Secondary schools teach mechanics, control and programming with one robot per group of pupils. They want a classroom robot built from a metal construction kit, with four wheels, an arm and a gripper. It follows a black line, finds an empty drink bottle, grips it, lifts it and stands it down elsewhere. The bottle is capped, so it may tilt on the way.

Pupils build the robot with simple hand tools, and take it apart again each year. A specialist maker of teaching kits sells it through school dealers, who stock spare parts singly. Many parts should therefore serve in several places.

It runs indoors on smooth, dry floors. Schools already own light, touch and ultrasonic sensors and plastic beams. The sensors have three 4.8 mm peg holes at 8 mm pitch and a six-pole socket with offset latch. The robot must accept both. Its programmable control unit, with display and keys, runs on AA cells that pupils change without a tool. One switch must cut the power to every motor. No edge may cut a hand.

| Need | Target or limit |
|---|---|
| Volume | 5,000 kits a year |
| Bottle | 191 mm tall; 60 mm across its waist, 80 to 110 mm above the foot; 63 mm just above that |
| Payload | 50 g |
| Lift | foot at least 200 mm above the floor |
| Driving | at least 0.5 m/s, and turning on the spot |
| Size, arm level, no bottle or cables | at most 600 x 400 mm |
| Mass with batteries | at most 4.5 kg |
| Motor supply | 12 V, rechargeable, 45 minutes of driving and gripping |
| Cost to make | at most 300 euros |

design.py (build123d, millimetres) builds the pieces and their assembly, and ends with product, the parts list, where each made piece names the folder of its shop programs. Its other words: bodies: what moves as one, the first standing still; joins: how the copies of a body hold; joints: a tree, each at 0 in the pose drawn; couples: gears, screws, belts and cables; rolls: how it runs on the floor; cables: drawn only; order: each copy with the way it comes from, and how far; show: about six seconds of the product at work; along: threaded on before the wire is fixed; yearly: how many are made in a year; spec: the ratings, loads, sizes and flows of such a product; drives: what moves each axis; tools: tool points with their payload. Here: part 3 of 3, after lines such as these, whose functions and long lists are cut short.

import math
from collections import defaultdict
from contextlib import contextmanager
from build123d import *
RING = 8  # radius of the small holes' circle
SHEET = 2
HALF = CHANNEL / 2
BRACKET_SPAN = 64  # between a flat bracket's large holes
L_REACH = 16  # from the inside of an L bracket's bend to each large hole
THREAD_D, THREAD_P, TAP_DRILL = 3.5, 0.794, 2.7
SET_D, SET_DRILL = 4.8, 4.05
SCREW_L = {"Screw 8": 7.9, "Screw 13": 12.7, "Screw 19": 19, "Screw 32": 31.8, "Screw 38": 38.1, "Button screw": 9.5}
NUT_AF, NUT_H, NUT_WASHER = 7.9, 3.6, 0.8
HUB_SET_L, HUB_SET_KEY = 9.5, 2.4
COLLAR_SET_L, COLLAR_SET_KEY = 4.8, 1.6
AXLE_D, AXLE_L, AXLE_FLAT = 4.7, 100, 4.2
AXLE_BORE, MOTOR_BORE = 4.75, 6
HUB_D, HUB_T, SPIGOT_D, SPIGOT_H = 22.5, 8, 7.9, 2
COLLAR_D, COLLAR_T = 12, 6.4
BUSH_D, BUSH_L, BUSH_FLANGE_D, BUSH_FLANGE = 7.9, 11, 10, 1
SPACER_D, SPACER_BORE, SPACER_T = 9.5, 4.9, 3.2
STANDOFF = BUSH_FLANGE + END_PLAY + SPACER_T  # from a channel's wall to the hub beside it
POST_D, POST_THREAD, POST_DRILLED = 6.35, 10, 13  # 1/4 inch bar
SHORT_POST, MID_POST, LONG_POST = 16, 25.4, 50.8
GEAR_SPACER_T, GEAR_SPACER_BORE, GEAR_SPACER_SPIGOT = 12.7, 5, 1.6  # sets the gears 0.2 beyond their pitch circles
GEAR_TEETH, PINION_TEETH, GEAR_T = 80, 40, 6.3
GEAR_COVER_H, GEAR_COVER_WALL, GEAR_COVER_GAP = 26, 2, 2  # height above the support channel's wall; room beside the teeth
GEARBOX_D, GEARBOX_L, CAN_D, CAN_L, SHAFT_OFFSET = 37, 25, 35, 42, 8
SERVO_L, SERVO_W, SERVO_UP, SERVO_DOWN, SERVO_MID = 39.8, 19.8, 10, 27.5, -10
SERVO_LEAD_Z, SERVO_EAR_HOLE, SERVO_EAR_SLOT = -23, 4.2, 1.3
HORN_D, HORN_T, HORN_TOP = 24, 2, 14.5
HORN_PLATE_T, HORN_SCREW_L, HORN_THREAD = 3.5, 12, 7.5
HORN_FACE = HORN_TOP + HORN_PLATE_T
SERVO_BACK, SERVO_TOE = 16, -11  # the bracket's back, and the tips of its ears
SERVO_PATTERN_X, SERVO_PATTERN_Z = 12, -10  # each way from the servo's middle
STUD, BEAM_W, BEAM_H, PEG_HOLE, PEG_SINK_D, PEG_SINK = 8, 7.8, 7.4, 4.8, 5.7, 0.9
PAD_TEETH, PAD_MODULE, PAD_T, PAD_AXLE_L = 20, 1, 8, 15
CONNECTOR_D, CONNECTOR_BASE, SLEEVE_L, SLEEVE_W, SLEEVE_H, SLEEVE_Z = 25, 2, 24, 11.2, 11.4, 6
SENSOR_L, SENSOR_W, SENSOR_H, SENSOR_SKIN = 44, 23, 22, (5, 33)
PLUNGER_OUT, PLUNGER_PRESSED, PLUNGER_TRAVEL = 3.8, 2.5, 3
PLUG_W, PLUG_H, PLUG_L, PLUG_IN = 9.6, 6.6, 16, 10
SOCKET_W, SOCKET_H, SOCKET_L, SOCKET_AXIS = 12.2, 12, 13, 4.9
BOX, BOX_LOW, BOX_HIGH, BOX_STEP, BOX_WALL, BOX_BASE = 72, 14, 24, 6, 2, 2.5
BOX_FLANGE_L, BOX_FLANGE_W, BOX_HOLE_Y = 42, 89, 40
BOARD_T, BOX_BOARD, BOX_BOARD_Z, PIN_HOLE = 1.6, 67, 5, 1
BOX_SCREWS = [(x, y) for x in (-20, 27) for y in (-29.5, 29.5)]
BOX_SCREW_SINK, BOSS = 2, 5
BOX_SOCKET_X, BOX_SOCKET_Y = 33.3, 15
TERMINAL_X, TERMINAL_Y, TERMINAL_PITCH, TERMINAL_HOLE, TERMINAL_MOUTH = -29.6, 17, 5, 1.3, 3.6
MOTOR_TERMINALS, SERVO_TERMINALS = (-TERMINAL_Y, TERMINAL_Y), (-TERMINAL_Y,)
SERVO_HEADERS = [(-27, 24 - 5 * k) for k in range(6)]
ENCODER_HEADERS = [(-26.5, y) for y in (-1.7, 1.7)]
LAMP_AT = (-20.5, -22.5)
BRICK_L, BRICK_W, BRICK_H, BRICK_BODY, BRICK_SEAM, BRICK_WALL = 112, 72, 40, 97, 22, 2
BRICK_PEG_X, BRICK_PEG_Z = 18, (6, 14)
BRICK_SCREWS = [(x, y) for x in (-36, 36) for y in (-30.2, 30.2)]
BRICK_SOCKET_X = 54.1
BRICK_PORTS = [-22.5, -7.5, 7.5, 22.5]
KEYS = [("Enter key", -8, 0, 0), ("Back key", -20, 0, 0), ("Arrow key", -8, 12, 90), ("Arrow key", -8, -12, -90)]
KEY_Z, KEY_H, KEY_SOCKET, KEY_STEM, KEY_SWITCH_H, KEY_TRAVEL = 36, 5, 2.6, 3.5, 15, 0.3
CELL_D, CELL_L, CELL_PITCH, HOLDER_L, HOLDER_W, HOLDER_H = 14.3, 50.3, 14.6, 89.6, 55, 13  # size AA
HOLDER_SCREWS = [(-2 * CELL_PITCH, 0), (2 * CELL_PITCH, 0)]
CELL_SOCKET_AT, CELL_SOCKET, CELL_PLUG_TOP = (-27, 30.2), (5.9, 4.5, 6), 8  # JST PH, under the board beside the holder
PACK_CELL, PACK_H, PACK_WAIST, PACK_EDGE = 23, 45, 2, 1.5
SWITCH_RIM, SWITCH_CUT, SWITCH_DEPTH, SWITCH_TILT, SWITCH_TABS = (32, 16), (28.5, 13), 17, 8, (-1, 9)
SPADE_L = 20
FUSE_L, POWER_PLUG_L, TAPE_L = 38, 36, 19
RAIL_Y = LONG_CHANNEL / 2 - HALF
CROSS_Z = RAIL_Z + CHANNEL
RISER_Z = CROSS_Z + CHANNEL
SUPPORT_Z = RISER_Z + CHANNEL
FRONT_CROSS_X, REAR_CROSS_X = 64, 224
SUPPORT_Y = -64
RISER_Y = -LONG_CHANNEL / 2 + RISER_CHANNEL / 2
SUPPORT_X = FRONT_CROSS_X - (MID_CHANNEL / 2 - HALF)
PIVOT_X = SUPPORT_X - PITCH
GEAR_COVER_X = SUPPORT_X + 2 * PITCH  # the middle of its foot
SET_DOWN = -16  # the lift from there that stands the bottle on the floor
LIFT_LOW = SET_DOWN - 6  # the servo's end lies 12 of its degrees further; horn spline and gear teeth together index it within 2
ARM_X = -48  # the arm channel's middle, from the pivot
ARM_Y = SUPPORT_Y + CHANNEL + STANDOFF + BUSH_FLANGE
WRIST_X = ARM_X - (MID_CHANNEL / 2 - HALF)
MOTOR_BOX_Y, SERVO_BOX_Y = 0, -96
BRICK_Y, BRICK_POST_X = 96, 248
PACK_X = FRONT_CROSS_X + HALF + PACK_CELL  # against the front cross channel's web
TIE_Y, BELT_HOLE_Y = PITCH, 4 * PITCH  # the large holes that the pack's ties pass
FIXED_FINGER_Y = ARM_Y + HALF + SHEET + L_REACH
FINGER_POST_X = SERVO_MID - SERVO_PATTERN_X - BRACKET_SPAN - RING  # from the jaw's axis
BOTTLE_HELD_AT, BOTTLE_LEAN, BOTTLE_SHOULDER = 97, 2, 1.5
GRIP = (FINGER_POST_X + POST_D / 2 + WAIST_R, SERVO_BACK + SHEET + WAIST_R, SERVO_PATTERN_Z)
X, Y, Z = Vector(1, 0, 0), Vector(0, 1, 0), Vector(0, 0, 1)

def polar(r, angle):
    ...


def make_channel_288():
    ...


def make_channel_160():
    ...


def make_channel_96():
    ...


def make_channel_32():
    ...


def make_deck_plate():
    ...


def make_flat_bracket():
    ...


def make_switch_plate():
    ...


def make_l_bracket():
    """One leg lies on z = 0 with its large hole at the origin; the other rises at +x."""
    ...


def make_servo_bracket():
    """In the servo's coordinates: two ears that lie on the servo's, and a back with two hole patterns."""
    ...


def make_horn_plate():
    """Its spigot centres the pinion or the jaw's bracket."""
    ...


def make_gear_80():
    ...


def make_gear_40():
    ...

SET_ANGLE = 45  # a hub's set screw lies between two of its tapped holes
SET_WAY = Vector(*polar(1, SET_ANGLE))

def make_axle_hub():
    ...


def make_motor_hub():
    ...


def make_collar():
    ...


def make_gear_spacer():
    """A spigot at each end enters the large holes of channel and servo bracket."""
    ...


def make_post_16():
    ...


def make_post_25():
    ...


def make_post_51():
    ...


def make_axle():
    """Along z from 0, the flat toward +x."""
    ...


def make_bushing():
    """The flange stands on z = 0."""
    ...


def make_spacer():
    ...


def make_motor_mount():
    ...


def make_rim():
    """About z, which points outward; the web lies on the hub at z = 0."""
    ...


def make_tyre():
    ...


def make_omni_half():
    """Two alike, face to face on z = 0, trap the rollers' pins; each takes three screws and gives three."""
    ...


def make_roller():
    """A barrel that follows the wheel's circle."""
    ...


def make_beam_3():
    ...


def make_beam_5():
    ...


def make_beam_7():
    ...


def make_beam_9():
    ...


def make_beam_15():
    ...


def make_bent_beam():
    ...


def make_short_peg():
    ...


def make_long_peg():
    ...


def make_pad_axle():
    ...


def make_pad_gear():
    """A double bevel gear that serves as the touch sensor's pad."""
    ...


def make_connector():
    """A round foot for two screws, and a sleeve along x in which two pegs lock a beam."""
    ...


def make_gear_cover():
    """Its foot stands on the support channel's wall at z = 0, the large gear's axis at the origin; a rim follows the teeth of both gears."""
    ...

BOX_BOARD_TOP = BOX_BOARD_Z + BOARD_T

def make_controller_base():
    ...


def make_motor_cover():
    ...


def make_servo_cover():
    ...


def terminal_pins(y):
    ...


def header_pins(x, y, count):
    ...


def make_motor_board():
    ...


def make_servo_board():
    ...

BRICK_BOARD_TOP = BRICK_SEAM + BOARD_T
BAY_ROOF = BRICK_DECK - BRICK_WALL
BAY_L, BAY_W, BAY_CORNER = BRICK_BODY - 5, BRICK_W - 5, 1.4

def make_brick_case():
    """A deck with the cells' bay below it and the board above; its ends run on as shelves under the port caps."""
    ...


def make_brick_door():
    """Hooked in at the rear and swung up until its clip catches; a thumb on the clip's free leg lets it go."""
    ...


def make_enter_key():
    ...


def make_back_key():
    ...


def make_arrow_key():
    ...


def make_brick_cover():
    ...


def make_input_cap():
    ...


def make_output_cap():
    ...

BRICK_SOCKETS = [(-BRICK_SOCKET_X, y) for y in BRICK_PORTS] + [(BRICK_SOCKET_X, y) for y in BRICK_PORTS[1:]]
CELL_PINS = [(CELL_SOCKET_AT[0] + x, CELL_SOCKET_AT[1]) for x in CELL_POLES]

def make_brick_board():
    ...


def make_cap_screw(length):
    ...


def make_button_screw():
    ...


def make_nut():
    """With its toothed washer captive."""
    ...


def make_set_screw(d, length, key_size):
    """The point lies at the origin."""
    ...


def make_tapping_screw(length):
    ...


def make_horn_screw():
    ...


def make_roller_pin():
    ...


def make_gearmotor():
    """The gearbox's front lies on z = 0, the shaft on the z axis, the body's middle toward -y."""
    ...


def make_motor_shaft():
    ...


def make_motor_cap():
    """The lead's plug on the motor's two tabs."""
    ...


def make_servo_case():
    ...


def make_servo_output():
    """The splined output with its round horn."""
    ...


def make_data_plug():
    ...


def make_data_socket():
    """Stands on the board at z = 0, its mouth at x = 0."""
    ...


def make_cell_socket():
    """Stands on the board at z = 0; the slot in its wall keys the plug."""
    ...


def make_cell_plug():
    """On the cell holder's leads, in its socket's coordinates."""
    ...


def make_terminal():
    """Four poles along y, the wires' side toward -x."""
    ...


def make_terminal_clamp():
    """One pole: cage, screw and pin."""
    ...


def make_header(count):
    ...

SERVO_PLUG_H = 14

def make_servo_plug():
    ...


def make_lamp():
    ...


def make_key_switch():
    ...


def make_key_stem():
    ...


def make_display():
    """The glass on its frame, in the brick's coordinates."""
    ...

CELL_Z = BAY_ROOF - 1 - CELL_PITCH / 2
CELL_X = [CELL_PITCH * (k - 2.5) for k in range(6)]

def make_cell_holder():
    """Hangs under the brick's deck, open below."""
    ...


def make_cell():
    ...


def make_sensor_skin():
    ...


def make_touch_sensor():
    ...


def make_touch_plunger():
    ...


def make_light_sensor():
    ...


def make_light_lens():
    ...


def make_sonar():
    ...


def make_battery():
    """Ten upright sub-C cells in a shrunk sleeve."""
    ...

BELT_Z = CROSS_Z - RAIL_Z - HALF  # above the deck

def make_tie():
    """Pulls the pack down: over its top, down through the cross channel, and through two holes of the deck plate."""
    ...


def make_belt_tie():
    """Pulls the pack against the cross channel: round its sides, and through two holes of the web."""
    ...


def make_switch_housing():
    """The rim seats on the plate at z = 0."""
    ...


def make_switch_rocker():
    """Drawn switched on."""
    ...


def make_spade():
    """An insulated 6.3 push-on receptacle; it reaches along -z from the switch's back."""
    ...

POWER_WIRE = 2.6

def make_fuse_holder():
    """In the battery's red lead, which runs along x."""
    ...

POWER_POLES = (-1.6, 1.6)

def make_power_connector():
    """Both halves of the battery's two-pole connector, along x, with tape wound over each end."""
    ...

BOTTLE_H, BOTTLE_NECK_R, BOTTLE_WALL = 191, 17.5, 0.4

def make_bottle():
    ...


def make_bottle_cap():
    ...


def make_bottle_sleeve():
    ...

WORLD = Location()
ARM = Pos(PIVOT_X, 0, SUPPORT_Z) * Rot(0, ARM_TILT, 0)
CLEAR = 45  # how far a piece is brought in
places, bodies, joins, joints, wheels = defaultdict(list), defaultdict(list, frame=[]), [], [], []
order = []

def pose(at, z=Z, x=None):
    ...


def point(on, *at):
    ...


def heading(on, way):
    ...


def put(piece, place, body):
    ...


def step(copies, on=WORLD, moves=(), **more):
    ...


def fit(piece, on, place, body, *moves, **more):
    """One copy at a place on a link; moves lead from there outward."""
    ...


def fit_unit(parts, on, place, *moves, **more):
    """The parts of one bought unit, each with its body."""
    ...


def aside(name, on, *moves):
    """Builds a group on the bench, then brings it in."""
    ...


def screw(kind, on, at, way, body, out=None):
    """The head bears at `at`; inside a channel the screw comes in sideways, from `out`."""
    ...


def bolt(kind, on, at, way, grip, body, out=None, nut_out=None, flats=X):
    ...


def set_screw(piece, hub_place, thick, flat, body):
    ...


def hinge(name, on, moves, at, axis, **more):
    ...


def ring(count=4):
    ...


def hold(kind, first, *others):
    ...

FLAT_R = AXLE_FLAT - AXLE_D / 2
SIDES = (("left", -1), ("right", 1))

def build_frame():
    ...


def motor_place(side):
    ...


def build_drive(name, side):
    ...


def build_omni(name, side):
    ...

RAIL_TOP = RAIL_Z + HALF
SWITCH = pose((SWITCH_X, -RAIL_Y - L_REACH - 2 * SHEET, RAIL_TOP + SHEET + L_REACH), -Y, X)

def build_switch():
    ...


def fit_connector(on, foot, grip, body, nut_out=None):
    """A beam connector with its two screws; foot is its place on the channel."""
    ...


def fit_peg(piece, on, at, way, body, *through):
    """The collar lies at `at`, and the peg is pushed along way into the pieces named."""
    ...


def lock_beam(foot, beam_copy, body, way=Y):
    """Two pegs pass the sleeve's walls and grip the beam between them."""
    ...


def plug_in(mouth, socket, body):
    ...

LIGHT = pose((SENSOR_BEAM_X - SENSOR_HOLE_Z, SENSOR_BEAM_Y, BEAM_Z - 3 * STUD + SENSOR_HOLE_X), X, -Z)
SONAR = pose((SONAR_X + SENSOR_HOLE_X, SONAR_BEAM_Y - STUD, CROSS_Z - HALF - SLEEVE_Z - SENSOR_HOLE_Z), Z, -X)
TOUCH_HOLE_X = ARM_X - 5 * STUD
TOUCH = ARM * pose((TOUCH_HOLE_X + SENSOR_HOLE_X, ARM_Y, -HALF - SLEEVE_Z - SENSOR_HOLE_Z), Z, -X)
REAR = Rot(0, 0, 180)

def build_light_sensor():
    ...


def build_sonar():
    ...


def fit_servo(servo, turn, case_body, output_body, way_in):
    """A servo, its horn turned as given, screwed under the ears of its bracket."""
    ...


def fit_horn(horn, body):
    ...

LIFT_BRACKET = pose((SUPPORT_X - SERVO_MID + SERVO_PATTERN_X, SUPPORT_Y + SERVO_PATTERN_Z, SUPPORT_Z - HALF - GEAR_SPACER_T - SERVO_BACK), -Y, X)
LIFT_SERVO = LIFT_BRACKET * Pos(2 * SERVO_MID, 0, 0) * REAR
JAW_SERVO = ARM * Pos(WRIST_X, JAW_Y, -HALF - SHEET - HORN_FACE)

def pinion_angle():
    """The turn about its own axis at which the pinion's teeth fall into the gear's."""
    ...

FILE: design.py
def build_lift():
    fit("Channel 96", WORLD, pose((FRONT_CROSS_X, RISER_Y, RISER_Z), -X, Y), "frame", Z * CLEAR)
    for y in (-RAIL_Y, SUPPORT_Y):
        for dy in (-RING, RING):
            bolt("Screw 8", WORLD, (FRONT_CROSS_X, y + dy, RISER_Z - HALF + SHEET), -Z, 2 * SHEET, "frame", -X, -X)
    fit("Channel 160", WORLD, Pos(SUPPORT_X, SUPPORT_Y, SUPPORT_Z), "frame", Z * CLEAR)
    for at in ring()[:3]:
        bolt("Screw 13", WORLD, at + (FRONT_CROSS_X, SUPPORT_Y, SUPPORT_Z - HALF + SHEET), -Z, 2 * SHEET, "frame", nut_out=-X)
    under = Vector(SUPPORT_X, SUPPORT_Y, SUPPORT_Z - HALF - GEAR_SPACER_T)
    fit("Gear spacer", WORLD, Pos(under), "frame", -Z * 25)
    fit("Servo bracket", LIFT_BRACKET, WORLD, "frame", -Y * (GEAR_SPACER_SPIGOT + 1), Z * CLEAR)
    for at in ring()[1:]:
        bolt("Screw 38", WORLD, under + at - Z * SHEET, Z, GEAR_SPACER_T + 2 * SHEET, "frame", flats=Y)
    case, output = fit_servo(LIFT_SERVO, pinion_angle(), "frame", "pinion", Y)  # the play in its ears trims the mesh before the nuts are tightened
    horn = LIFT_SERVO * Rot(0, 0, pinion_angle())
    fit_horn(horn, "pinion")
    fit("Gear 40", horn, Pos(0, 0, HORN_FACE), "pinion", Z * CLEAR)
    for at in ring():
        screw("Screw 13", horn, at + Z * (HORN_FACE + GEAR_T), -Z, "pinion")
    for way in (-1, 1):
        fit("Bushing", WORLD, pose((PIVOT_X, SUPPORT_Y + way * HALF, SUPPORT_Z), way * Y), "frame", way * Y * CLEAR)
    return {"joint": "lift", "by": [case, output], "rated": 0.5, "peak": 1.0, "speed": 150}


def build_fixed_finger():
    wall, y = ARM_Y + HALF, FIXED_FINGER_Y
    fit("L bracket", ARM, pose((WRIST_X, wall, 0), Y, -Z), "arm", Y * CLEAR)
    for dz in (-RING, RING):  # one above the other, so that a driver passes the level holes to the screws of the jaw's posts
        bolt("Screw 8", ARM, (WRIST_X, wall - SHEET, dz), Y, 2 * SHEET, "arm", out=Z)
    top = -L_REACH - 2 * SHEET
    fit("Flat bracket", ARM, Pos(WRIST_X - BRACKET_SPAN / 2, y, top), "arm", -Z * CLEAR)
    for dx in (-RING, RING):
        at = Vector(WRIST_X + dx, y, top)
        fit("Post 16", ARM, Pos(at - Z * SHORT_POST), "arm", -Z * CLEAR)
        screw("Screw 13", ARM, at + Z * 2 * SHEET, -Z, "arm")
    fit("Flat bracket", ARM, Pos(WRIST_X - BRACKET_SPAN / 2, y, top - SHORT_POST - SHEET), "arm", -Z * CLEAR)
    for dx in (-RING, RING):
        screw("Screw 8", ARM, (WRIST_X + dx, y, top - SHORT_POST - SHEET), Z, "arm")


def build_touch_sensor():
    foot, z, near = pose((ARM_X, ARM_Y, -HALF), -Z, X), -HALF - SLEEVE_Z, ARM_Y - STUD / 2
    fit_connector(ARM, foot, SHEET, "arm")
    first = TOUCH_HOLE_X + STUD
    spar = fit("Beam 7", ARM, pose((first, ARM_Y, z), Y, X), "arm", -X * 3 * CLEAR)
    lock_beam(ARM * foot, spar, "arm")
    cheeks = [pose((first - 3 * STUD, ARM_Y + u * STUD, z), Y, X) for u in (1, -1)]
    far_cheek = fit("Beam 5", ARM, cheeks[0], "arm", Y * 10, -Z * CLEAR)
    pegs = [fit_peg("Long peg", ARM, (first + k * STUD, near, z), Y, "arm", spar, far_cheek) for k in (0, 1)]
    sensor, _, plunger = fit_unit([("Touch sensor", "arm"), ("Touch sensor skin", "arm"), ("Touch plunger", "plunger")], TOUCH, WORLD, -Z * CLEAR)
    pegs += [fit_peg("Long peg", ARM, (first - k * STUD, near, z), Y, "arm", sensor, far_cheek) for k in (1, 3)]
    hold("press", fit("Beam 5", ARM, cheeks[1], "arm", -Y * CLEAR), *pegs)
    face = TOUCH * Plane.YZ.offset(SENSOR_L + PLUNGER_OUT).location
    axle = fit("Pad axle", face, Pos(0, 0, PAD_T - PAD_AXLE_L), "plunger", Z * 25)
    hold("press", axle, plunger, fit("Pad gear", face, Pos(0, 0, PAD_T / 2), "plunger", Z * 25))
    plug_in(TOUCH * REAR, sensor, "arm")
    return {"name": "touch", "type": "slide", "on": "arm", "moves": "plunger", "at": point(face, 0, 0, 0), "axis": heading(ARM, X), "range": [-PLUNGER_PRESSED, PLUNGER_TRAVEL - PLUNGER_PRESSED], "holds_by": "load"}  # a spring in the sensor returns it


def build_jaw():
    wall = ARM_Y - HALF
    for dx in (-RING, RING):
        fit("Post 25", ARM, pose((WRIST_X + dx, wall, 0), -Y), "arm", -Y * CLEAR)
        screw("Screw 8", ARM, (WRIST_X + dx, wall + SHEET, 0), -Y, "arm", out=Z)
    fit("L bracket", ARM, pose((WRIST_X, wall - MID_POST, 0), -Y, -Z), "arm", -Y * CLEAR)
    for dx in (-RING, RING):
        screw("Screw 8", ARM, (WRIST_X + dx, wall - MID_POST - SHEET, 0), Y, "arm")
    root = Vector(SERVO_MID - SERVO_PATTERN_X, SERVO_BACK, SERVO_PATTERN_Z)
    with aside("jaw", JAW_SERVO, -Z * 2 * CLEAR):
        fit("Servo bracket", JAW_SERVO, WORLD, "jaw")
        fit("Flat bracket", JAW_SERVO, pose(root - X * BRACKET_SPAN / 2, Y, X), "jaw", Y * CLEAR)
        for dz in (-RING, RING):
            bolt("Screw 8", JAW_SERVO, root + Vector(0, -SHEET, dz), Y, 2 * SHEET, "jaw")
        tip = Vector(FINGER_POST_X, SERVO_BACK, SERVO_PATTERN_Z)
        fit("Post 51", JAW_SERVO, pose(tip + Y * SHEET, Y), "jaw", Y * CLEAR)
        screw("Screw 8", JAW_SERVO, tip, Y, "jaw")
        case, output = fit_servo(JAW_SERVO, 0, "jaw", "arm", -Y)
        fit_horn(JAW_SERVO, "arm")
    for at in ring()[::2]:
        screw("Screw 8", JAW_SERVO, at + Z * (HORN_FACE + SHEET), -Z, "arm")
    return {"joint": "jaw", "by": [case, output], "rated": 0.27, "peak": 0.54, "speed": 300}


def build_arm():
    wall = ARM_Y + HALF
    gear_hub, arm_hub = (ARM * pose((0, y, 0), -Y, X) for y in (SUPPORT_Y - HALF - STANDOFF - HUB_T, wall))
    tip = GEAR_T + 1
    fit("Axle", gear_hub, Pos(0, 0, tip - AXLE_L) * Rot(0, 0, SET_ANGLE), "arm", Z * (AXLE_L + 20))
    fit("Spacer", gear_hub, Pos(0, 0, -HUB_T - SPACER_T), "arm", Z * CLEAR)
    with aside("lift gear", gear_hub, Z * CLEAR):
        fit("Axle hub", gear_hub, WORLD, "arm")
        fit("Gear 80", gear_hub, WORLD, "arm", Z * CLEAR)
        for at in ring():
            screw("Screw 13", gear_hub, at + Z * GEAR_T, -Z, "arm")
    set_screw("Hub set screw", gear_hub, HUB_T, FLAT_R, "arm")
    fit("Spacer", ARM, pose((0, ARM_Y - HALF - BUSH_FLANGE, 0), -Y), "arm", Y * 2 * CLEAR)
    with aside("arm", ARM, Y * CLEAR, Z * 3 * CLEAR):
        fit("Channel 160", ARM, Pos(ARM_X, ARM_Y, 0), "arm")
        fit("Axle hub", arm_hub, WORLD, "arm", -Z * CLEAR)
        for dx in (-RING, RING):
            screw("Screw 8", ARM, (dx, wall - SHEET, 0), Y, "arm", out=Z)
        fit("Bushing", ARM, pose((0, ARM_Y - HALF, 0), -Y), "arm", -Y * CLEAR)
        touch = build_touch_sensor()
        build_fixed_finger()
    set_screw("Hub set screw", arm_hub, HUB_T, FLAT_R, "arm")
    drive = build_jaw()
    hinge("lift", "frame", "arm", point(ARM, 0, ARM_Y, 0), (0, 1, 0), range=[LIFT_LOW, LIFT_LOW + 90])
    hinge("lift servo", "frame", "pinion", point(LIFT_SERVO, 0, 0, HORN_FACE), (0, 1, 0))  # it turns 180 degrees over the lift's range
    hinge("jaw", "arm", "jaw", point(JAW_SERVO, 0, 0, HORN_TOP), heading(ARM, Z), range=[-25, 155])
    joints.append(touch)
    return drive


def build_gear_cover():
    wall = SUPPORT_Y - HALF
    fit("Gear cover", WORLD, pose((PIVOT_X, wall, SUPPORT_Z), -Y, X), "frame", -Y * CLEAR)
    for dx in (-RING, RING):
        bolt("Screw 32", WORLD, (GEAR_COVER_X + dx, wall - GEAR_COVER_H, SUPPORT_Z), Y, GEAR_COVER_H + SHEET, "frame", nut_out=Z)


DECK_TOP = CROSS_Z + HALF
MOTOR_BOX, SERVO_BOX = (Pos(REAR_CROSS_X, y, DECK_TOP) for y in (MOTOR_BOX_Y, SERVO_BOX_Y))
BRICK = Pos(BRICK_POST_X - BRICK_PEG_X, BRICK_Y, DECK_TOP + SLEEVE_Z + 4 * STUD - BRICK_PEG_Z[0])


def socket_place(x, y, z):
    return Pos(x, y, z) * Rot(0, 0, 0 if x > 0 else 180)


def solder(board, piece, on, place):
    name = fit(piece, on, place, "frame", Z * 25)
    hold("solder", name, board)
    return name


def build_controller(kind, box, terminals, header, headers):
    with aside(f"{kind.lower()} controller", box, Z * CLEAR):
        fit("Controller base", box, WORLD, "frame")
        with aside(f"{kind.lower()} board", box, Z * CLEAR):
            board = fit(f"{kind} board", box, Pos(0, 0, BOX_BOARD_Z), "frame")
            sockets = {y: solder(board, "Data socket", box, socket_place(BOX_SOCKET_X, y, BOX_BOARD_TOP)) for y in (BOX_SOCKET_Y, -BOX_SOCKET_Y)}
            for y in terminals:
                clamps = [put("Terminal clamp", box * Pos(*at, BOX_BOARD_TOP), "frame") for at in terminal_pins(y)]
                step([put("Terminal", box * Pos(TERMINAL_X, y, BOX_BOARD_TOP), "frame"), *clamps], box, [Z * 25])
                hold("solder", board, *clamps)
            pins = [solder(board, header, box, Pos(x, y, BOX_BOARD_TOP)) for x, y in headers]
            solder(board, "Lamp", box, Pos(*LAMP_AT, BOX_BOARD_TOP))
        fit(f"{kind} cover", box, WORLD, "frame", Z * CLEAR)
        for x, y in BOX_SCREWS:
            screw("Tapping screw 9", box, (x, y, BOX_SCREW_SINK), Z, "frame")
    for y in (-BOX_HOLE_Y, BOX_HOLE_Y):
        bolt("Screw 13", box, (0, y, BOX_BASE), -Z, BOX_BASE + SHEET, "frame", nut_out=X)
    return sockets, pins


def box_mouth(box, y):
    return box * socket_place(BOX_SOCKET_X, y, BOX_BOARD_TOP + SOCKET_AXIS)


def brick_mouth(y):
    return BRICK * socket_place(-BRICK_SOCKET_X, y, BRICK_BOARD_TOP + SOCKET_AXIS)


def build_controllers():
    motor_sockets, _ = build_controller("Motor", MOTOR_BOX, MOTOR_TERMINALS, "Encoder header", ENCODER_HEADERS)
    servo_sockets, headers = build_controller("Servo", SERVO_BOX, SERVO_TERMINALS, "Servo header", SERVO_HEADERS)
    for box, sockets, y in ((MOTOR_BOX, motor_sockets, BOX_SOCKET_Y), (MOTOR_BOX, motor_sockets, -BOX_SOCKET_Y), (SERVO_BOX, servo_sockets, BOX_SOCKET_Y)):
        plug_in(box_mouth(box, y), sockets[y], "frame")
    for header, at in zip(headers[-2:], SERVO_HEADERS[-2:]):
        hold("press", fit("Servo plug", SERVO_BOX, Pos(*at, BOX_BOARD_TOP + 2.5), "frame", Z * 25), header)  # sprung contacts on its pins


CELL_SOCKET_PLACE = pose((*CELL_SOCKET_AT, BRICK_SEAM), -Z, X)
DOOR_SWING = 10  # then it draws out forward, over the stand's bent beams


def build_brick():
    case = fit("Brick case", BRICK, WORLD, "frame")
    with aside("brick board", BRICK, Z * CLEAR):
        board = fit("Brick board", BRICK, Pos(0, 0, BRICK_SEAM), "frame")
        sockets = [solder(board, "Data socket", BRICK, socket_place(x, y, BRICK_BOARD_TOP)) for x, y in BRICK_SOCKETS]
        solder(board, "Display", BRICK, WORLD)
        cell_socket = fit("Cell socket", BRICK, CELL_SOCKET_PLACE, "frame", -Z * 25)
        hold("solder", cell_socket, board)
        for (name, x, y, turn), body in zip(KEYS, ("enter key", "back key", "right key", "left key")):
            switch, stem = fit_unit([("Key switch", "frame"), ("Key stem", body)], BRICK, Pos(x, y, BRICK_BOARD_TOP), Z * 25)
            hold("solder", switch, board)
            hold("press", fit(name, BRICK, Pos(x, y, KEY_Z) * Rot(0, 0, turn), body, Z * 25), stem)
            joints.append({"name": body, "type": "slide", "on": "frame", "moves": body, "at": point(BRICK, x, y, KEY_Z), "axis": [0, 0, -1], "range": [0, KEY_TRAVEL], "holds_by": "hand"})  # the switch's dome returns it
    fit("Input cap", BRICK, REAR, "frame", -X * CLEAR)
    fit("Output cap", BRICK, WORLD, "frame", X * CLEAR)
    fit("Brick cover", BRICK, WORLD, "frame", Z * CLEAR)
    for x, y in BRICK_SCREWS:
        screw("Tapping screw 13", BRICK, (x, y, BAY_ROOF), Z, "frame")
    hold("press", fit("Cell plug", BRICK, CELL_SOCKET_PLACE, "frame", -Z * CLEAR), cell_socket)  # while the holder hangs on its leads; sprung contacts
    fit("Cell holder", BRICK, WORLD, "frame", -Z * CLEAR)
    for x, y in HOLDER_SCREWS:
        screw("Tapping screw 9", BRICK, (x, y, BAY_ROOF - 1), Z, "frame")
    for k, x in enumerate(CELL_X):
        way = Y * (-1) ** k
        fit("Cell", BRICK, pose(Vector(x, 0, CELL_Z) - way * CELL_L / 2, way), "frame", -Z * CLEAR)
    swing = {"at": point(BRICK, BAY_L / 2, 0, BRICK_WALL), "axis": [0, 1, 0], "angle": -DOOR_SWING}
    hold("snap", fit("Brick door", BRICK, WORLD, "frame", Vector(-3, 0, -0.5), -Z * CLEAR, turn=swing), case)
    return case, sockets


def build_brick_stand():
    low = DECK_TOP + SLEEVE_Z
    lanes = {side: BRICK_Y + side * (BRICK_W - STUD) / 2 for _, side in SIDES}
    knees = {}
    for side, y in lanes.items():
        foot = Pos(REAR_CROSS_X, y, DECK_TOP)
        fit_connector(WORLD, foot, SHEET, "frame", X)
        knees[side] = fit("Bent beam", WORLD, pose((BRICK_POST_X, y, low), Y, -X), "frame", X * 2 * CLEAR)
        lock_beam(foot, knees[side], "frame", side * Y)
    with aside("brick", BRICK, Z * 2 * CLEAR):
        case, sockets = build_brick()
    for side, y in lanes.items():
        out, inward = side * Y, -side * Y

        def at(lane, hole):
            return Vector(BRICK_POST_X, y + side * lane * STUD, low + hole * STUD)

        pegs = [fit_peg("Short peg", WORLD, at(0.5, hole), inward, "frame", knees[side]) for hole in (0, 2)]
        pegs.append(fit_peg("Short peg", WORLD, at(0.5, 4), inward, "frame", case))
        long_peg = fit("Long peg", WORLD, pose(at(0.5, 5), out), "frame", out * 30)
        hold("press", long_peg, case)
        upright = fit("Beam 9", WORLD, pose(at(1, 0), Y, Z), "frame", out * CLEAR)
        hold("press", upright, *pegs, long_peg)
        top_peg = fit_peg("Short peg", WORLD, at(1.5, 7), inward, "frame", upright)
        hold("press", fit("Beam 3", WORLD, pose(at(2, 5), Y, Z), "frame", out * CLEAR), top_peg, long_peg)
    for socket, y in zip(sockets, BRICK_PORTS):
        plug_in(brick_mouth(y), socket, "frame")


FUSE = Pos(149, -83, 124) * Rot(0, 0, -17)
POWER_PLUG = Pos(177, -131, DECK_TOP + BOX_LOW + 8) * Rot(0, 0, -15)


def build_supply():
    seat = Pos(PACK_X, 0, RAIL_TOP)
    battery = fit("Battery", seat, WORLD, "frame", Z * 2 * CLEAR)
    hold("tie", fit("Belt tie", seat, Pos(0, 0, BELT_Z), "frame", in_place="tied"), battery, "Channel 288-1")  # ratchet ties that a lever frees again
    hold("tie", fit("Cable tie", seat, Pos(0, TIE_Y, 0), "frame", in_place="tied"), battery, "Deck plate-1")
    fit("Fuse holder", FUSE, WORLD, "frame", Z * CLEAR)
    fit("Power connector", POWER_PLUG, WORLD, "frame", Z * CLEAR)


def place_bottle():
    """Its shoulder lies on the moving finger; set down, it stays behind as the robot backs away."""
    foot = JAW_SERVO * Pos(GRIP) * Rot(0, BOTTLE_LEAN, 0) * Pos(0, 0, -BOTTLE_HELD_AT)
    eased = {copy: heading(ARM, Vector(-3, -3, -12)) for copy in bodies["jaw"]}  # the jaw moves aside and down for it
    fit_unit([("Bottle", "bottle"), ("Bottle cap", "bottle"), ("Bottle sleeve", "bottle")], foot, WORLD, Z * BOTTLE_H, aside=eased)
    joints.append({"name": "release", "type": "slide", "on": "arm", "moves": "bottle", "at": point(foot, 0, 0, 0),
                   "axis": heading(Rot(0, -SET_DOWN, 0), -X), "range": [0, 120], "after": {"jaw": 70}, "loose": True})  # the bottle only stands on the floor


build_frame()
build_sonar()
drives = [build_drive(*side) for side in SIDES]
for side in SIDES:
    build_omni(*side)
build_switch()
build_light_sensor()
drives += [build_lift(), build_arm()]
build_gear_cover()
build_brick_stand()
build_controllers()
build_supply()
place_bottle()


# Cables


def cable(d, finish, *stops, body="frame"):
    """Through the stops in turn. A stop is a point, or (body, point, direction) where the way is given."""
    stops = [s if isinstance(s[0], str) else (body, s, None) for s in stops]
    spots = [Vector(*s[1]) for s in stops]
    through = []
    for k, (on, at, way) in enumerate(stops):
        way = way or (spots[k + 1] - spots[k]).normalized() + (spots[k] - spots[k - 1]).normalized()
        through.append([on, [round(v, 2) for v in at], [round(v, 3) for v in Vector(*way).normalized()]])
    return {"d": d, "finish": finish, "through": through}


def at_stop(on, at, way, body="frame"):
    return body, point(on, at), heading(on, way)


def data_cable(first, stops, last, body="frame"):
    tail = X * (PLUG_L - PLUG_IN)
    return cable(3, "black rubber", at_stop(first, tail, X), *stops, at_stop(last, tail, -X, body))


def terminal(box, y, pole, way=X):
    """Into the clamp of one pole, or with way = -X out of it."""
    x, y = terminal_pins(y)[pole]
    stops = [at_stop(box, (x + dx, y, BOX_BOARD_TOP + TERMINAL_MOUTH), way) for dx in (-8, 0)]
    return stops if way.X > 0 else stops[::-1]


def motor_pair(side, poles, stops):
    """Red and black, twisted together from the motor's plug to the controller."""
    lay = Spline(*stops)
    count = round(lay.length / 7)
    frames = [lay.location_at(k / count, frame_method=FrameMethod.CORRECTED) for k in range(count + 1)]
    wires = []
    for strand, (finish, pole) in enumerate(zip((RED, BLACK), poles)):
        start = at_stop(motor_place(side), (-side * 13, -SHAFT_OFFSET, -GEARBOX_L - CAN_L - 4 - 3 * strand), -side * X)
        turns = [point(f, *polar(MOTOR_WIRE / 2 + 0.05, 90 * k + 180 * strand), 0) for k, f in enumerate(frames)]
        wires.append(cable(MOTOR_WIRE, finish, start, *turns, *terminal(MOTOR_BOX, TERMINAL_Y, pole)))
    return wires


def servo_lead(servo, body, stops, header, on_arm=0):
    """Ground, 6 V and signal, side by side; the first on_arm stops move with the arm."""
    wires = []
    for strand, finish in zip((-1, 0, 1), (BLACK, RED, YELLOW)):
        grommet = (SERVO_MID + SERVO_L / 2 + 2, strand * SERVO_WIRE, SERVO_LEAD_Z)
        plug = (*header_pins(*SERVO_HEADERS[header], 3)[1 + strand], BOX_BOARD_TOP + 2.5 + SERVO_PLUG_H)
        lane = [("arm" if k < on_arm else "frame", tuple(Vector(*at) + Vector(0.3, -0.7, 0.6) * strand * SERVO_WIRE), None) for k, at in enumerate(stops)]
        wires.append(cable(SERVO_WIRE, finish, at_stop(servo, grommet, X, body), *lane, at_stop(SERVO_BOX, plug, -Z)))
    return wires


def through_connector(pole):
    reach = POWER_PLUG_L / 2 + TAPE_L - 6
    return [at_stop(POWER_PLUG, (x, POWER_POLES[pole], 0), X) for x in (-reach, reach)]

def cell_lead(pole, finish):
    """From the holder's side, in a loop beside it, up into the plug."""
    (x, y), side, lane = CELL_PINS[pole], HOLDER_W / 2, 1.4 * pole
    stops = [((-12 + lane, side, 14 - lane), Y), ((-8 + lane, side + 4, 14 - lane), X), ((5, y, 14 - lane), X), ((10.2 - lane, y, 8.8), -Z),
             ((5, y, 3.6 + lane), -X), ((-21, y, 3.6 + lane), -X), ((x, y, 10.6), Z), ((x, y, BRICK_SEAM - CELL_PLUG_TOP), Z)]
    return cable(1.2, finish, *[at_stop(BRICK, at, way) for at, way in stops])


def pack_lead(x):
    return "frame", (PACK_X + x, -2.5 * PACK_CELL + 0.3, RAIL_TOP + PACK_H - 10), (0, -1, 0)


def spade(tab, way):
    return at_stop(SWITCH, (SWITCH_TABS[tab], 0, -SWITCH_DEPTH - SPADE_L), way)


RED, BLACK, YELLOW = "#b01e28 plastic", "black plastic", "#d8a428 plastic"
SERVO_WIRE, MOTOR_WIRE = 1.2, 2

# Supply rails and what hangs on them:
# 12 V, 11 A peak: NiMH pack - 15 A fuse - connector - rocker switch, the stop - motor controller J1 - servo controller J1, on 1.5 mm2 wire.
# Behind J1 each controller blocks a reversed supply by a P-channel transistor and clamps the rail at 27 V; the servo controller has a 3 A fuse.
# Left and right gearmotor, 4.6 A at stall: one VNH5019 bridge each, motor controller J2, twisted pairs of 1 mm2. No encoders, no brakes.
# 6 V, 3 A: TPS5430 in the servo controller - lift servo (channel 6) and jaw servo (channel 5), 1.2 A each at stall, three-wire leads.
# 9 V, 2 A peak: six AA cells in the brick - keyed plug - resettable fuse - transistor that blocks reversed cells - transistor that the enter key turns on -
# its 5 V and 3.3 V regulators, and three motor outputs, unused here, that each limit at 0.6 A. The ports' 5 V has a regulator and a 0.2 A fuse of its own.
# Input 1 is the I2C bus to both controllers, in a chain; input 2 the ultrasonic sensor, with switched 9 V; input 3 the touch sensor; input 4 the light sensor.
cables = [
    data_cable(brick_mouth(BRICK_PORTS[3]), [(150, 119, 185), (139, 120, 206), (156, 112, 232), (188, 95, 244), (224, 65, 237), (264, 35, 206), (286, 20, 168), (281, 15, 136)], box_mouth(MOTOR_BOX, BOX_SOCKET_Y)),
    data_cable(brick_mouth(BRICK_PORTS[2]), [(143, 107, 187), (125, 112, 214), (134, 110, 241), (171, 90, 261), (194, 60, 250), (193, 38, 228), (172, 28, 210), (124, 22, 201), (62, 11, 200), (38, 2, 180), (36, -2, 140), (36, 8, 100), (42, 34, 72), (47, 58, 66)], SONAR * REAR),
    data_cable(brick_mouth(BRICK_PORTS[1]), [(150, 88, 188), (137, 87, 213), (127, 84, 241), (131, 72, 264), (142, 55, 263), (131, 42, 247), (107, 32, 230), (69, 22, 205), (18, 14, 165), (-10, 6, 137), ("arm", point(ARM, -45, ARM_Y + 5, -39), None)], TOUCH * REAR, "arm"),
    data_cable(brick_mouth(BRICK_PORTS[0]), [(137, 73, 188), (94, 70, 207), (44, 65, 224), (-47, 56, 245), (-92, 46, 247), (-106, 38, 235), (-98, 30, 212), (-62, 14, 171), (-53, -3, 125), (-51, -13, 95)], LIGHT * REAR),
    data_cable(box_mouth(MOTOR_BOX, -BOX_SOCKET_Y), [(280, -23, 129), (278, -40, 138), (265, -50, 152), (263, -62, 164), (269, -74, 162), (278, -79, 143)], box_mouth(SERVO_BOX, BOX_SOCKET_Y)),
    *servo_lead(JAW_SERVO, "jaw", [(-92, -79, 140), (-72, -86, 173), (-52, -86, 188), (-26, -70, 194), (60, -41, 199), (112, -42, 192), (164, -56, 175), (191, -82, 160)], 4, on_arm=4),
    *servo_lead(LIFT_SERVO, "frame", [(-22, -47, 122), (-18, -36, 123), (10, -34, 124), (60, -36, 126), (82, -44, 136), (103, -58, 136), (132, -62, 134), (160, -64, 137), (178, -66, 157), (183, -68, 182), (200, -70, 197), (219, -74, 191), (226, -85, 174), (207, -95, 160)], 5),
    cable(POWER_WIRE, RED, pack_lead(10), (126, -70, 118), (149, -69, 116), (175, -65, 118), (181, -81, 124), at_stop(FUSE, X * FUSE_L / 2, -X), at_stop(FUSE, -X * FUSE_L / 2, -X), (116, -82, 125), (116, -101, 130), (130, -118, 137), *through_connector(0),
          (219, -136, 140), (217, -120, 138), (197, -113, 143), (180, -101, 152), (161, -88, 158), (146, -72, 150), (134, -64, 126), (138, -80, 108), (142, -99, 104), spade(0, Z)),
    cable(POWER_WIRE, BLACK, pack_lead(13), (118, -76, 114), (122, -98, 121), (132, -113, 134), *through_connector(1), (220, -132, 136), (218, -120, 135), (191, -116, 145), (177, -98, 140), (158, -70, 128), (151, -48, 132), (162, -26, 136), *terminal(MOTOR_BOX, -TERMINAL_Y, 1)),
    cable(POWER_WIRE, RED, spade(1, -Z), (148, -94, 101), (134, -72, 103), (131, -48, 127), (148, -26, 139), (170, -12, 133), *terminal(MOTOR_BOX, -TERMINAL_Y, 0)),
    cable(POWER_WIRE, RED, *terminal(MOTOR_BOX, -TERMINAL_Y, 2, -X), (168, -27, 128), (148, -48, 116), (148, -82, 97), (166, -101, 104), (174, -105, 122), *terminal(SERVO_BOX, -TERMINAL_Y, 0)),
    cable(POWER_WIRE, BLACK, *terminal(MOTOR_BOX, -TERMINAL_Y, 3, -X), (170, -32, 126), (153, -52, 112), (153, -84, 94), (168, -107, 101), (175, -110, 121), *terminal(SERVO_BOX, -TERMINAL_Y, 1)),
    *motor_pair(-1, (2, 3), [(68, -70, 50), (84, -76, 54), (102, -88, 58), (128, -100, 72), (143, -78, 91), (140, -35, 99), (147, 2, 111), (158, 10, 124), (172, 12, 128)]),
    *motor_pair(1, (0, 1), [(68, 70, 50), (84, 76, 54), (108, 84, 60), (150, 84, 88), (168, 60, 106), (166, 38, 121), (170, 29, 127)]),
    cell_lead(0, RED),
    cell_lead(1, BLACK),
]


# What each piece is

SHEET_ALLOY = "aluminium 5052-H32"
BAR_ALLOY = "aluminium 6061-T6"
ANODISED = "aluminium"
WHITE, GREY, CHARCOAL, ORANGE, BLUE = "#e6e6e2 plastic", "#505252 plastic", "#2a2a2d plastic", "#f58a42 plastic", "#2060b0 plastic"
GEARMOTOR = "DC gear motor 37 mm, 12 V, 52:1, 150 rpm, 2.1 N m at stall"
SERVO = "hobby servo standard 45 g, 180 deg, 6 V, 0.54 N m"
LIGHT_SENSOR, TOUCH_SENSOR, SONAR_SENSOR = (f"NXT {kind}" for kind in ("light sensor, 5 V", "touch sensor, 5 V", "ultrasonic sensor, 5 V and 9 V"))
TERMINAL = "screw terminal for boards, four ways at 5 mm, 15 A"
ROCKER = "rectangular rocker switch 32 x 16, cut-out 28.5 x 13, 1-pole, 20 A"
KEY_SWITCH = "push switch for boards, 6 x 6 with a long stem, 1.6 N"
BOTTLE = "empty drink bottle 0.5 l"


def thread(male, d, start, end, pitch=THREAD_P):
    return {"male": male, "d": d, "pitch": pitch, "from": list(start), "to": list(end)}


def ring_threads(top, bottom):
    return [thread(False, THREAD_D, at + Z * top, at + Z * bottom) for at in ring()]


def cross_thread(d, outside, bore, thick):
    return thread(False, d, SET_WAY * outside / 2 - Z * thick / 2, SET_WAY * bore / 2 - Z * thick / 2)


def hub_threads(bore):
    return [*ring_threads(0, -HUB_T), cross_thread(SET_D, HUB_D, bore, HUB_T)]


def post_threads(length):
    if length < 2 * POST_THREAD:
        return [thread(False, THREAD_D, (0, 0, length), (0, 0, 0))]
    return [thread(False, THREAD_D, (0, 0, 0), (0, 0, POST_THREAD)), thread(False, THREAD_D, (0, 0, length), (0, 0, length - POST_THREAD))]


def made(folder, material, finish, **more):
    return {"folder": folder, "material": material, "finish": finish, **more}


def unit(name, material, finish, grams, **more):
    return {"bought": name, "material": material, "finish": finish, "grams": grams, **more}


def kit_screw(kind, name, grams):
    return unit(name, "stainless steel 304", "stainless steel", grams, threads=[thread(True, THREAD_D, (0, 0, 0), (0, 0, -SCREW_L[kind]))])


def copies(piece, shape):
    return [place * shape for place in places[piece]]


if __name__ == "__main__":
    assembly = Compound(children=[
        *copies("Channel 288", make_channel_288()),  # Channel 288
        *copies("Channel 160", make_channel_160()),  # Channel 160
        *copies("Channel 96", make_channel_96()),  # Channel 96
        *copies("Channel 32", make_channel_32()),  # Channel 32
        *copies("Deck plate", make_deck_plate()),  # Deck plate
        *copies("Flat bracket", make_flat_bracket()),  # Flat bracket
        *copies("Switch plate", make_switch_plate()),  # Switch plate
        *copies("L bracket", make_l_bracket()),  # L bracket
        *copies("Servo bracket", make_servo_bracket()),  # Servo bracket
        *copies("Horn plate", make_horn_plate()),  # Horn plate
        *copies("Gear 80", make_gear_80()),  # Gear 80
        *copies("Gear 40", make_gear_40()),  # Gear 40
        *copies("Axle hub", make_axle_hub()),  # Axle hub
        *copies("Motor hub", make_motor_hub()),  # Motor hub
        *copies("Collar", make_collar()),  # Collar
        *copies("Gear spacer", make_gear_spacer()),  # Gear spacer
        *copies("Post 16", make_post_16()),  # Post 16
        *copies("Post 25", make_post_25()),  # Post 25
        *copies("Post 51", make_post_51()),  # Post 51
        *copies("Axle", make_axle()),  # Axle
        *copies("Bushing", make_bushing()),  # Bushing
        *copies("Spacer", make_spacer()),  # Spacer
        *copies("Motor mount", make_motor_mount()),  # Motor mount
        *copies("Rim", make_rim()),  # Rim
        *copies("Tyre", make_tyre()),  # Tyre
        *copies("Omni half", make_omni_half()),  # Omni half
        *copies("Roller", make_roller()),  # Roller
        *copies("Beam 3", make_beam_3()),  # Beam 3
        *copies("Beam 5", make_beam_5()),  # Beam 5
        *copies("Beam 7", make_beam_7()),  # Beam 7
        *copies("Beam 9", make_beam_9()),  # Beam 9
        *copies("Beam 15", make_beam_15()),  # Beam 15
        *copies("Bent beam", make_bent_beam()),  # Bent beam
        *copies("Connector", make_connector()),  # Connector
        *copies("Short peg", make_short_peg()),  # Short peg
        *copies("Long peg", make_long_peg()),  # Long peg
        *copies("Pad axle", make_pad_axle()),  # Pad axle
        *copies("Pad gear", make_pad_gear()),  # Pad gear
        *copies("Gear cover", make_gear_cover()),  # Gear cover
        *copies("Controller base", make_controller_base()),  # Controller base
        *copies("Motor cover", make_motor_cover()),  # Motor cover
        *copies("Servo cover", make_servo_cover()),  # Servo cover
        *copies("Motor board", make_motor_board()),  # Motor board
        *copies("Servo board", make_servo_board()),  # Servo board
        *copies("Brick case", make_brick_case()),  # Brick case
        *copies("Brick door", make_brick_door()),  # Brick door
        *copies("Brick cover", make_brick_cover()),  # Brick cover
        *copies("Input cap", make_input_cap()),  # Input cap
        *copies("Output cap", make_output_cap()),  # Output cap
        *copies("Enter key", make_enter_key()),  # Enter key
        *copies("Back key", make_back_key()),  # Back key
        *copies("Arrow key", make_arrow_key()),  # Arrow key
        *copies("Brick board", make_brick_board()),  # Brick board
        *copies("Screw 8", make_cap_screw(SCREW_L["Screw 8"])),  # Screw 8
        *copies("Screw 13", make_cap_screw(SCREW_L["Screw 13"])),  # Screw 13
        *copies("Screw 19", make_cap_screw(SCREW_L["Screw 19"])),  # Screw 19
        *copies("Screw 32", make_cap_screw(SCREW_L["Screw 32"])),  # Screw 32
        *copies("Screw 38", make_cap_screw(SCREW_L["Screw 38"])),  # Screw 38
        *copies("Button screw", make_button_screw()),  # Button screw
        *copies("Nut", make_nut()),  # Nut
        *copies("Hub set screw", make_set_screw(SET_D, HUB_SET_L, HUB_SET_KEY)),  # Hub set screw
        *copies("Collar set screw", make_set_screw(THREAD_D, COLLAR_SET_L, COLLAR_SET_KEY)),  # Collar set screw
        *copies("Horn screw", make_horn_screw()),  # Horn screw
        *copies("Tapping screw 9", make_tapping_screw(9.5)),  # Tapping screw 9
        *copies("Tapping screw 13", make_tapping_screw(13)),  # Tapping screw 13
        *copies("Roller pin", make_roller_pin()),  # Roller pin
        *copies("Gearmotor", make_gearmotor()),  # Gearmotor
        *copies("Motor plug", make_motor_cap()),  # Motor plug
        *copies("Motor shaft", make_motor_shaft()),  # Motor shaft
        *copies("Servo case", make_servo_case()),  # Servo case
        *copies("Servo output", make_servo_output()),  # Servo output
        *copies("Light sensor", make_light_sensor()),  # Light sensor
        *copies("Light sensor skin", make_sensor_skin()),  # Light sensor skin
        *copies("Light sensor lens", make_light_lens()),  # Light sensor lens
        *copies("Touch sensor", make_touch_sensor()),  # Touch sensor
        *copies("Touch sensor skin", make_sensor_skin()),  # Touch sensor skin
        *copies("Touch plunger", make_touch_plunger()),  # Touch plunger
        *copies("Ultrasonic sensor", make_sonar()),  # Ultrasonic sensor
        *copies("Ultrasonic sensor skin", make_sensor_skin()),  # Ultrasonic sensor skin
        *copies("Data plug", make_data_plug()),  # Data plug
        *copies("Data socket", make_data_socket()),  # Data socket
        *copies("Terminal", make_terminal()),  # Terminal
        *copies("Terminal clamp", make_terminal_clamp()),  # Terminal clamp
        *copies("Servo header", make_header(3)),  # Servo header
        *copies("Encoder header", make_header(4)),  # Encoder header
        *copies("Servo plug", make_servo_plug()),  # Servo plug
        *copies("Lamp", make_lamp()),  # Lamp
        *copies("Key switch", make_key_switch()),  # Key switch
        *copies("Key stem", make_key_stem()),  # Key stem
        *copies("Display", make_display()),  # Display
        *copies("Cell socket", make_cell_socket()),  # Cell socket
        *copies("Cell plug", make_cell_plug()),  # Cell plug
        *copies("Cell holder", make_cell_holder()),  # Cell holder
        *copies("Cell", make_cell()),  # Cell
        *copies("Battery", make_battery()),  # Battery
        *copies("Cable tie", make_tie()),  # Cable tie
        *copies("Belt tie", make_belt_tie()),  # Belt tie
        *copies("Switch housing", make_switch_housing()),  # Switch housing
        *copies("Switch rocker", make_switch_rocker()),  # Switch rocker
        *copies("Spade terminal", make_spade()),  # Spade terminal
        *copies("Fuse holder", make_fuse_holder()),  # Fuse holder
        *copies("Power connector", make_power_connector()),  # Power connector
        *copies("Bottle", make_bottle()),  # Bottle
        *copies("Bottle cap", make_bottle_cap()),  # Bottle cap
        *copies("Bottle sleeve", make_bottle_sleeve()),  # Bottle sleeve
    ])

product = {
    "name": "Metal kit robot with arm and gripper",
    "yearly": 5000,
    "pieces": {
        "Channel 288": made("channel_288", SHEET_ALLOY, ANODISED),
        "Channel 160": made("channel_160", SHEET_ALLOY, ANODISED),
        "Channel 96": made("channel_96", SHEET_ALLOY, ANODISED),
        "Channel 32": made("channel_32", SHEET_ALLOY, ANODISED),
        "Deck plate": made("deck_plate", SHEET_ALLOY, ANODISED),
        "Flat bracket": made("flat_bracket", SHEET_ALLOY, ANODISED),
        "Switch plate": made("switch_plate", SHEET_ALLOY, "black anodised aluminium"),
        "L bracket": made("l_bracket", SHEET_ALLOY, ANODISED),
        "Servo bracket": made("servo_bracket", SHEET_ALLOY, ANODISED),
        "Horn plate": made("horn_plate", "free-cutting steel 11SMnPb30", "zinc steel", threads=ring_threads(HORN_PLATE_T, 0)),
        "Gear 80": made("gear_80", BAR_ALLOY, ANODISED),
        "Gear 40": made("gear_40", BAR_ALLOY, ANODISED),
        "Axle hub": made("axle_hub", BAR_ALLOY, ANODISED, threads=hub_threads(AXLE_BORE)),
        "Motor hub": made("motor_hub", BAR_ALLOY, ANODISED, threads=hub_threads(MOTOR_BORE)),
        "Collar": made("collar", "free-cutting steel 11SMnPb30", "zinc steel", threads=[cross_thread(THREAD_D, COLLAR_D, AXLE_BORE, COLLAR_T)]),
        "Gear spacer": made("gear_spacer", BAR_ALLOY, ANODISED),
        "Post 16": made("post_16", BAR_ALLOY, ANODISED, threads=post_threads(SHORT_POST)),
        "Post 25": made("post_25", BAR_ALLOY, ANODISED, threads=post_threads(MID_POST)),
        "Post 51": made("post_51", BAR_ALLOY, ANODISED, threads=post_threads(LONG_POST)),
        "Axle": made("axle", "stainless steel 303", "stainless steel"),
        "Bushing": made("bushing", "sintered bronze", "bronze"),
        "Motor mount": made("motor_mount", BAR_ALLOY, ANODISED),
        "Rim": made("rim", "PA6", WHITE),
        "Tyre": made("tyre", "rubber NR", "black rubber"),
        "Omni half": made("omni_half", "PA6", WHITE),
        "Roller": made("roller", "TPU", "black rubber"),
        "Beam 3": made("beam_3", "ABS", BLACK),
        "Beam 5": made("beam_5", "ABS", BLACK),
        "Beam 7": made("beam_7", "ABS", BLACK),
        "Beam 9": made("beam_9", "ABS", BLACK),
        "Beam 15": made("beam_15", "ABS", BLACK),
        "Bent beam": made("bent_beam", "ABS", BLACK),
        "Connector": made("connector", "ABS", BLACK),
        "Short peg": made("short_peg", "acetal (POM)", BLACK),
        "Long peg": made("long_peg", "acetal (POM)", BLACK),
        "Pad axle": made("pad_axle", "acetal (POM)", BLACK),
        "Pad gear": made("pad_gear", "acetal (POM)", "#c2a05a plastic"),
        "Gear cover": made("gear_cover", "ABS", CHARCOAL),
        "Controller base": made("controller_base", "ABS", CHARCOAL),
        "Motor cover": made("motor_cover", "ABS", CHARCOAL),
        "Servo cover": made("servo_cover", "ABS", CHARCOAL),
        "Motor board": made("motor_board", "FR4", "green plastic"),
        "Servo board": made("servo_board", "FR4", "green plastic"),
        "Brick case": made("brick_case", "ABS", GREY),
        "Brick door": made("brick_door", "ABS", GREY),
        "Brick cover": made("brick_cover", "ABS", WHITE),
        "Input cap": made("input_cap", "ABS", GREY),
        "Output cap": made("output_cap", "ABS", GREY),
        "Enter key": made("enter_key", "ABS", ORANGE),
        "Back key": made("back_key", "ABS", GREY),
        "Arrow key": made("arrow_key", "ABS", "#b4b6b2 plastic"),
        "Brick board": made("brick_board", "FR4", "green plastic"),
        "Screw 8": kit_screw("Screw 8", "socket head cap screw 6-32 UNC x 5/16 inch", 1.1),
        "Screw 13": kit_screw("Screw 13", "socket head cap screw 6-32 UNC x 1/2 inch", 1.4),
        "Screw 19": kit_screw("Screw 19", "socket head cap screw 6-32 UNC x 3/4 inch", 1.7),
        "Screw 32": kit_screw("Screw 32", "socket head cap screw 6-32 UNC x 1 1/4 inch", 2.5),
        "Screw 38": kit_screw("Screw 38", "socket head cap screw 6-32 UNC x 1 1/2 inch", 2.9),
        "Button screw": kit_screw("Button screw", "button head socket screw 6-32 UNC x 3/8 inch", 0.9),
        "Nut": unit("nut 6-32 UNC with captive toothed washer", "steel", "zinc steel", 1.2, threads=[thread(False, THREAD_D, (0, 0, NUT_H), (0, 0, 0))]),
        "Hub set screw": unit("set screw 10-32 UNF x 3/8 inch", "steel", "zinc steel", 1, threads=[thread(True, SET_D, (0, 0, HUB_SET_L), (0, 0, 0))]),
        "Collar set screw": unit("set screw 6-32 UNC x 3/16 inch", "steel", "blackened steel", 0.3, threads=[thread(True, THREAD_D, (0, 0, COLLAR_SET_L), (0, 0, 0))]),
        "Spacer": unit("round spacer No. 10 x 1/8 inch, bore 4.9, outside 9.5, nylon", "PA6", WHITE, 0.2),
        "Horn screw": {"bought": "ISO7045 M3x12"},
        "Tapping screw 9": {"bought": "TAPPING 2.2x9.5"},
        "Tapping screw 13": {"bought": "TAPPING 2.2x13"},
        "Roller pin": {"bought": "ISO2338 2x18"},
        "Gearmotor": unit(GEARMOTOR, "steel", "nickel", 270),
        "Motor plug": unit(GEARMOTOR, "PA6", WHITE, 5),
        "Motor shaft": unit(GEARMOTOR, "steel", "steel", 10),
        "Servo case": unit(SERVO, "PA6-GF30", BLACK, 42),
        "Servo output": unit(SERVO, "PA6-GF30", WHITE, 3, threads=[thread(False, 3, (0, 0, HORN_TOP), (0, 0, HORN_TOP - HORN_THREAD), 0.5)]),
        "Light sensor": unit(LIGHT_SENSOR, "ABS", GREY, 13),
        "Light sensor skin": unit(LIGHT_SENSOR, "ABS", WHITE, 3),
        "Light sensor lens": unit(LIGHT_SENSOR, "PC", "#ff2a20 plastic", 0.3),
        "Touch sensor": unit(TOUCH_SENSOR, "ABS", GREY, 12),
        "Touch sensor skin": unit(TOUCH_SENSOR, "ABS", WHITE, 3),
        "Touch plunger": unit(TOUCH_SENSOR, "ABS", ORANGE, 0.6),
        "Ultrasonic sensor": unit(SONAR_SENSOR, "ABS", GREY, 24),
        "Ultrasonic sensor skin": unit(SONAR_SENSOR, "ABS", WHITE, 3),
        "Data plug": unit("modular plug 6P6C, offset latch", "PC", "clear", 1.3),
        "Data socket": unit("modular socket 6P6C for boards, offset latch, pins at 1.02, posts at 12", "PBT-GF30", "#b4b6b2 plastic", 2.5),
        "Terminal": unit(TERMINAL, "PA6", BLUE, 1),
        "Terminal clamp": unit(TERMINAL, "brass", "tin", 0.6),
        "Servo header": unit("servo header, three pins at 2.54 mm", "brass", BLACK, 0.2),
        "Encoder header": unit("encoder header, four pins at 2.54 mm", "brass", BLACK, 0.25),
        "Servo plug": unit("servo lead plug, 3 poles, 2.54 mm pitch", "PA6", BLACK, 0.5),
        "Lamp": unit("red LED of 3 mm on a spacer, 2 V 10 mA", "PC", "#ff2a20 plastic", 0.2),
        "Key switch": unit(KEY_SWITCH, "PA6", BLACK, 0.4),
        "Key stem": unit(KEY_SWITCH, "PA6", BLACK, 0.1),
        "Display": unit("graphic LCD module 100 x 64 dots, 3.3 V, SPI", "glass", "#7d8a55 plastic", 14),
        "Cell socket": unit("keyed board header JST PH, 2 poles at 2 mm, 2 A", "PA6", WHITE, 0.1),
        "Cell plug": unit("keyed lead plug JST PH, 2 poles at 2 mm, 2 A", "PA6", WHITE, 0.1),
        "Cell holder": unit("battery holder 6 x AA, leads, 9 V", "PP", BLACK, 16),
        "Cell": {"bought": "CELL AA"},
        "Battery": unit("NiMH battery pack 12 V 3 Ah, ten sub-C cells", "steel", BLACK, 600),
        "Cable tie": unit("releasable cable tie 4.8 x 250, nylon, 220 N", "PA6", BLACK, 1.7, flexible=True),
        "Belt tie": unit("releasable cable tie 4.8 x 370, nylon, 220 N", "PA6", BLACK, 2.5, flexible=True),
        "Switch housing": unit(ROCKER, "PA6", BLACK, 7),
        "Switch rocker": unit(ROCKER, "PA6", BLACK, 2),
        "Spade terminal": unit("insulated push-on receptacle 6.3, 20 A", "brass", "#1c2fa8 plastic", 1.2),
        "Fuse holder": unit("in-line blade fuse holder with 15 A fuse", "PVC", BLACK, 10),
        "Power connector": unit("in-line battery connector pair, 2 poles, 15 A, taped", "PA6", "#e6dcb4 plastic", 8),
        "Bottle": unit(BOTTLE, "PET", "clear", 24, prop=True),
        "Bottle cap": unit(BOTTLE, "PP", "#c9c9c7 plastic", 4, prop=True),
        "Bottle sleeve": unit(BOTTLE, "PP", "#14307e plastic", 3, prop=True, inside=WHITE),
    },
    "bodies": bodies,
    "joins": joins,
    "joints": joints,
    "couples": [{"follows": "lift servo", "drive": "lift", "ratio": -GEAR_TEETH / PINION_TEETH, "between": ["Gear 40-1", "Gear 80-1"]}],
    "rolls": {"along": [-1, 0, 0], "wheels": wheels},
    "drives": drives,
    "tools": [{"on": "Post 51-1", "at": point(JAW_SERVO, *GRIP), "payload_kg": 0.05}],
    "cables": cables,
    "order": order,
    "show": [
        {"move": {"lift": 45}, "seconds": 1},
        {"move": {"roll": 240}, "seconds": 1.2},
        {"move": {"lift": SET_DOWN}, "seconds": 1},
        {"move": {"jaw": 95}, "seconds": 0.5},
        {"move": {"roll": 120, "release": 120, "touch": -PLUNGER_PRESSED}, "seconds": 0.7},
        {"move": {"roll": 240, "release": 0, "touch": 0}, "seconds": 0.7},
        {"move": {"jaw": 0}, "seconds": 0.5},
        {"move": {"lift": 0, "roll": 0}, "seconds": 1},
    ],
    "spec": {
        "grams": 3735,
        "volts": 12,
        "loads": [{"joint": drive["joint"], "newton_metres": drive["peak"]} for drive in drives],
    },
}
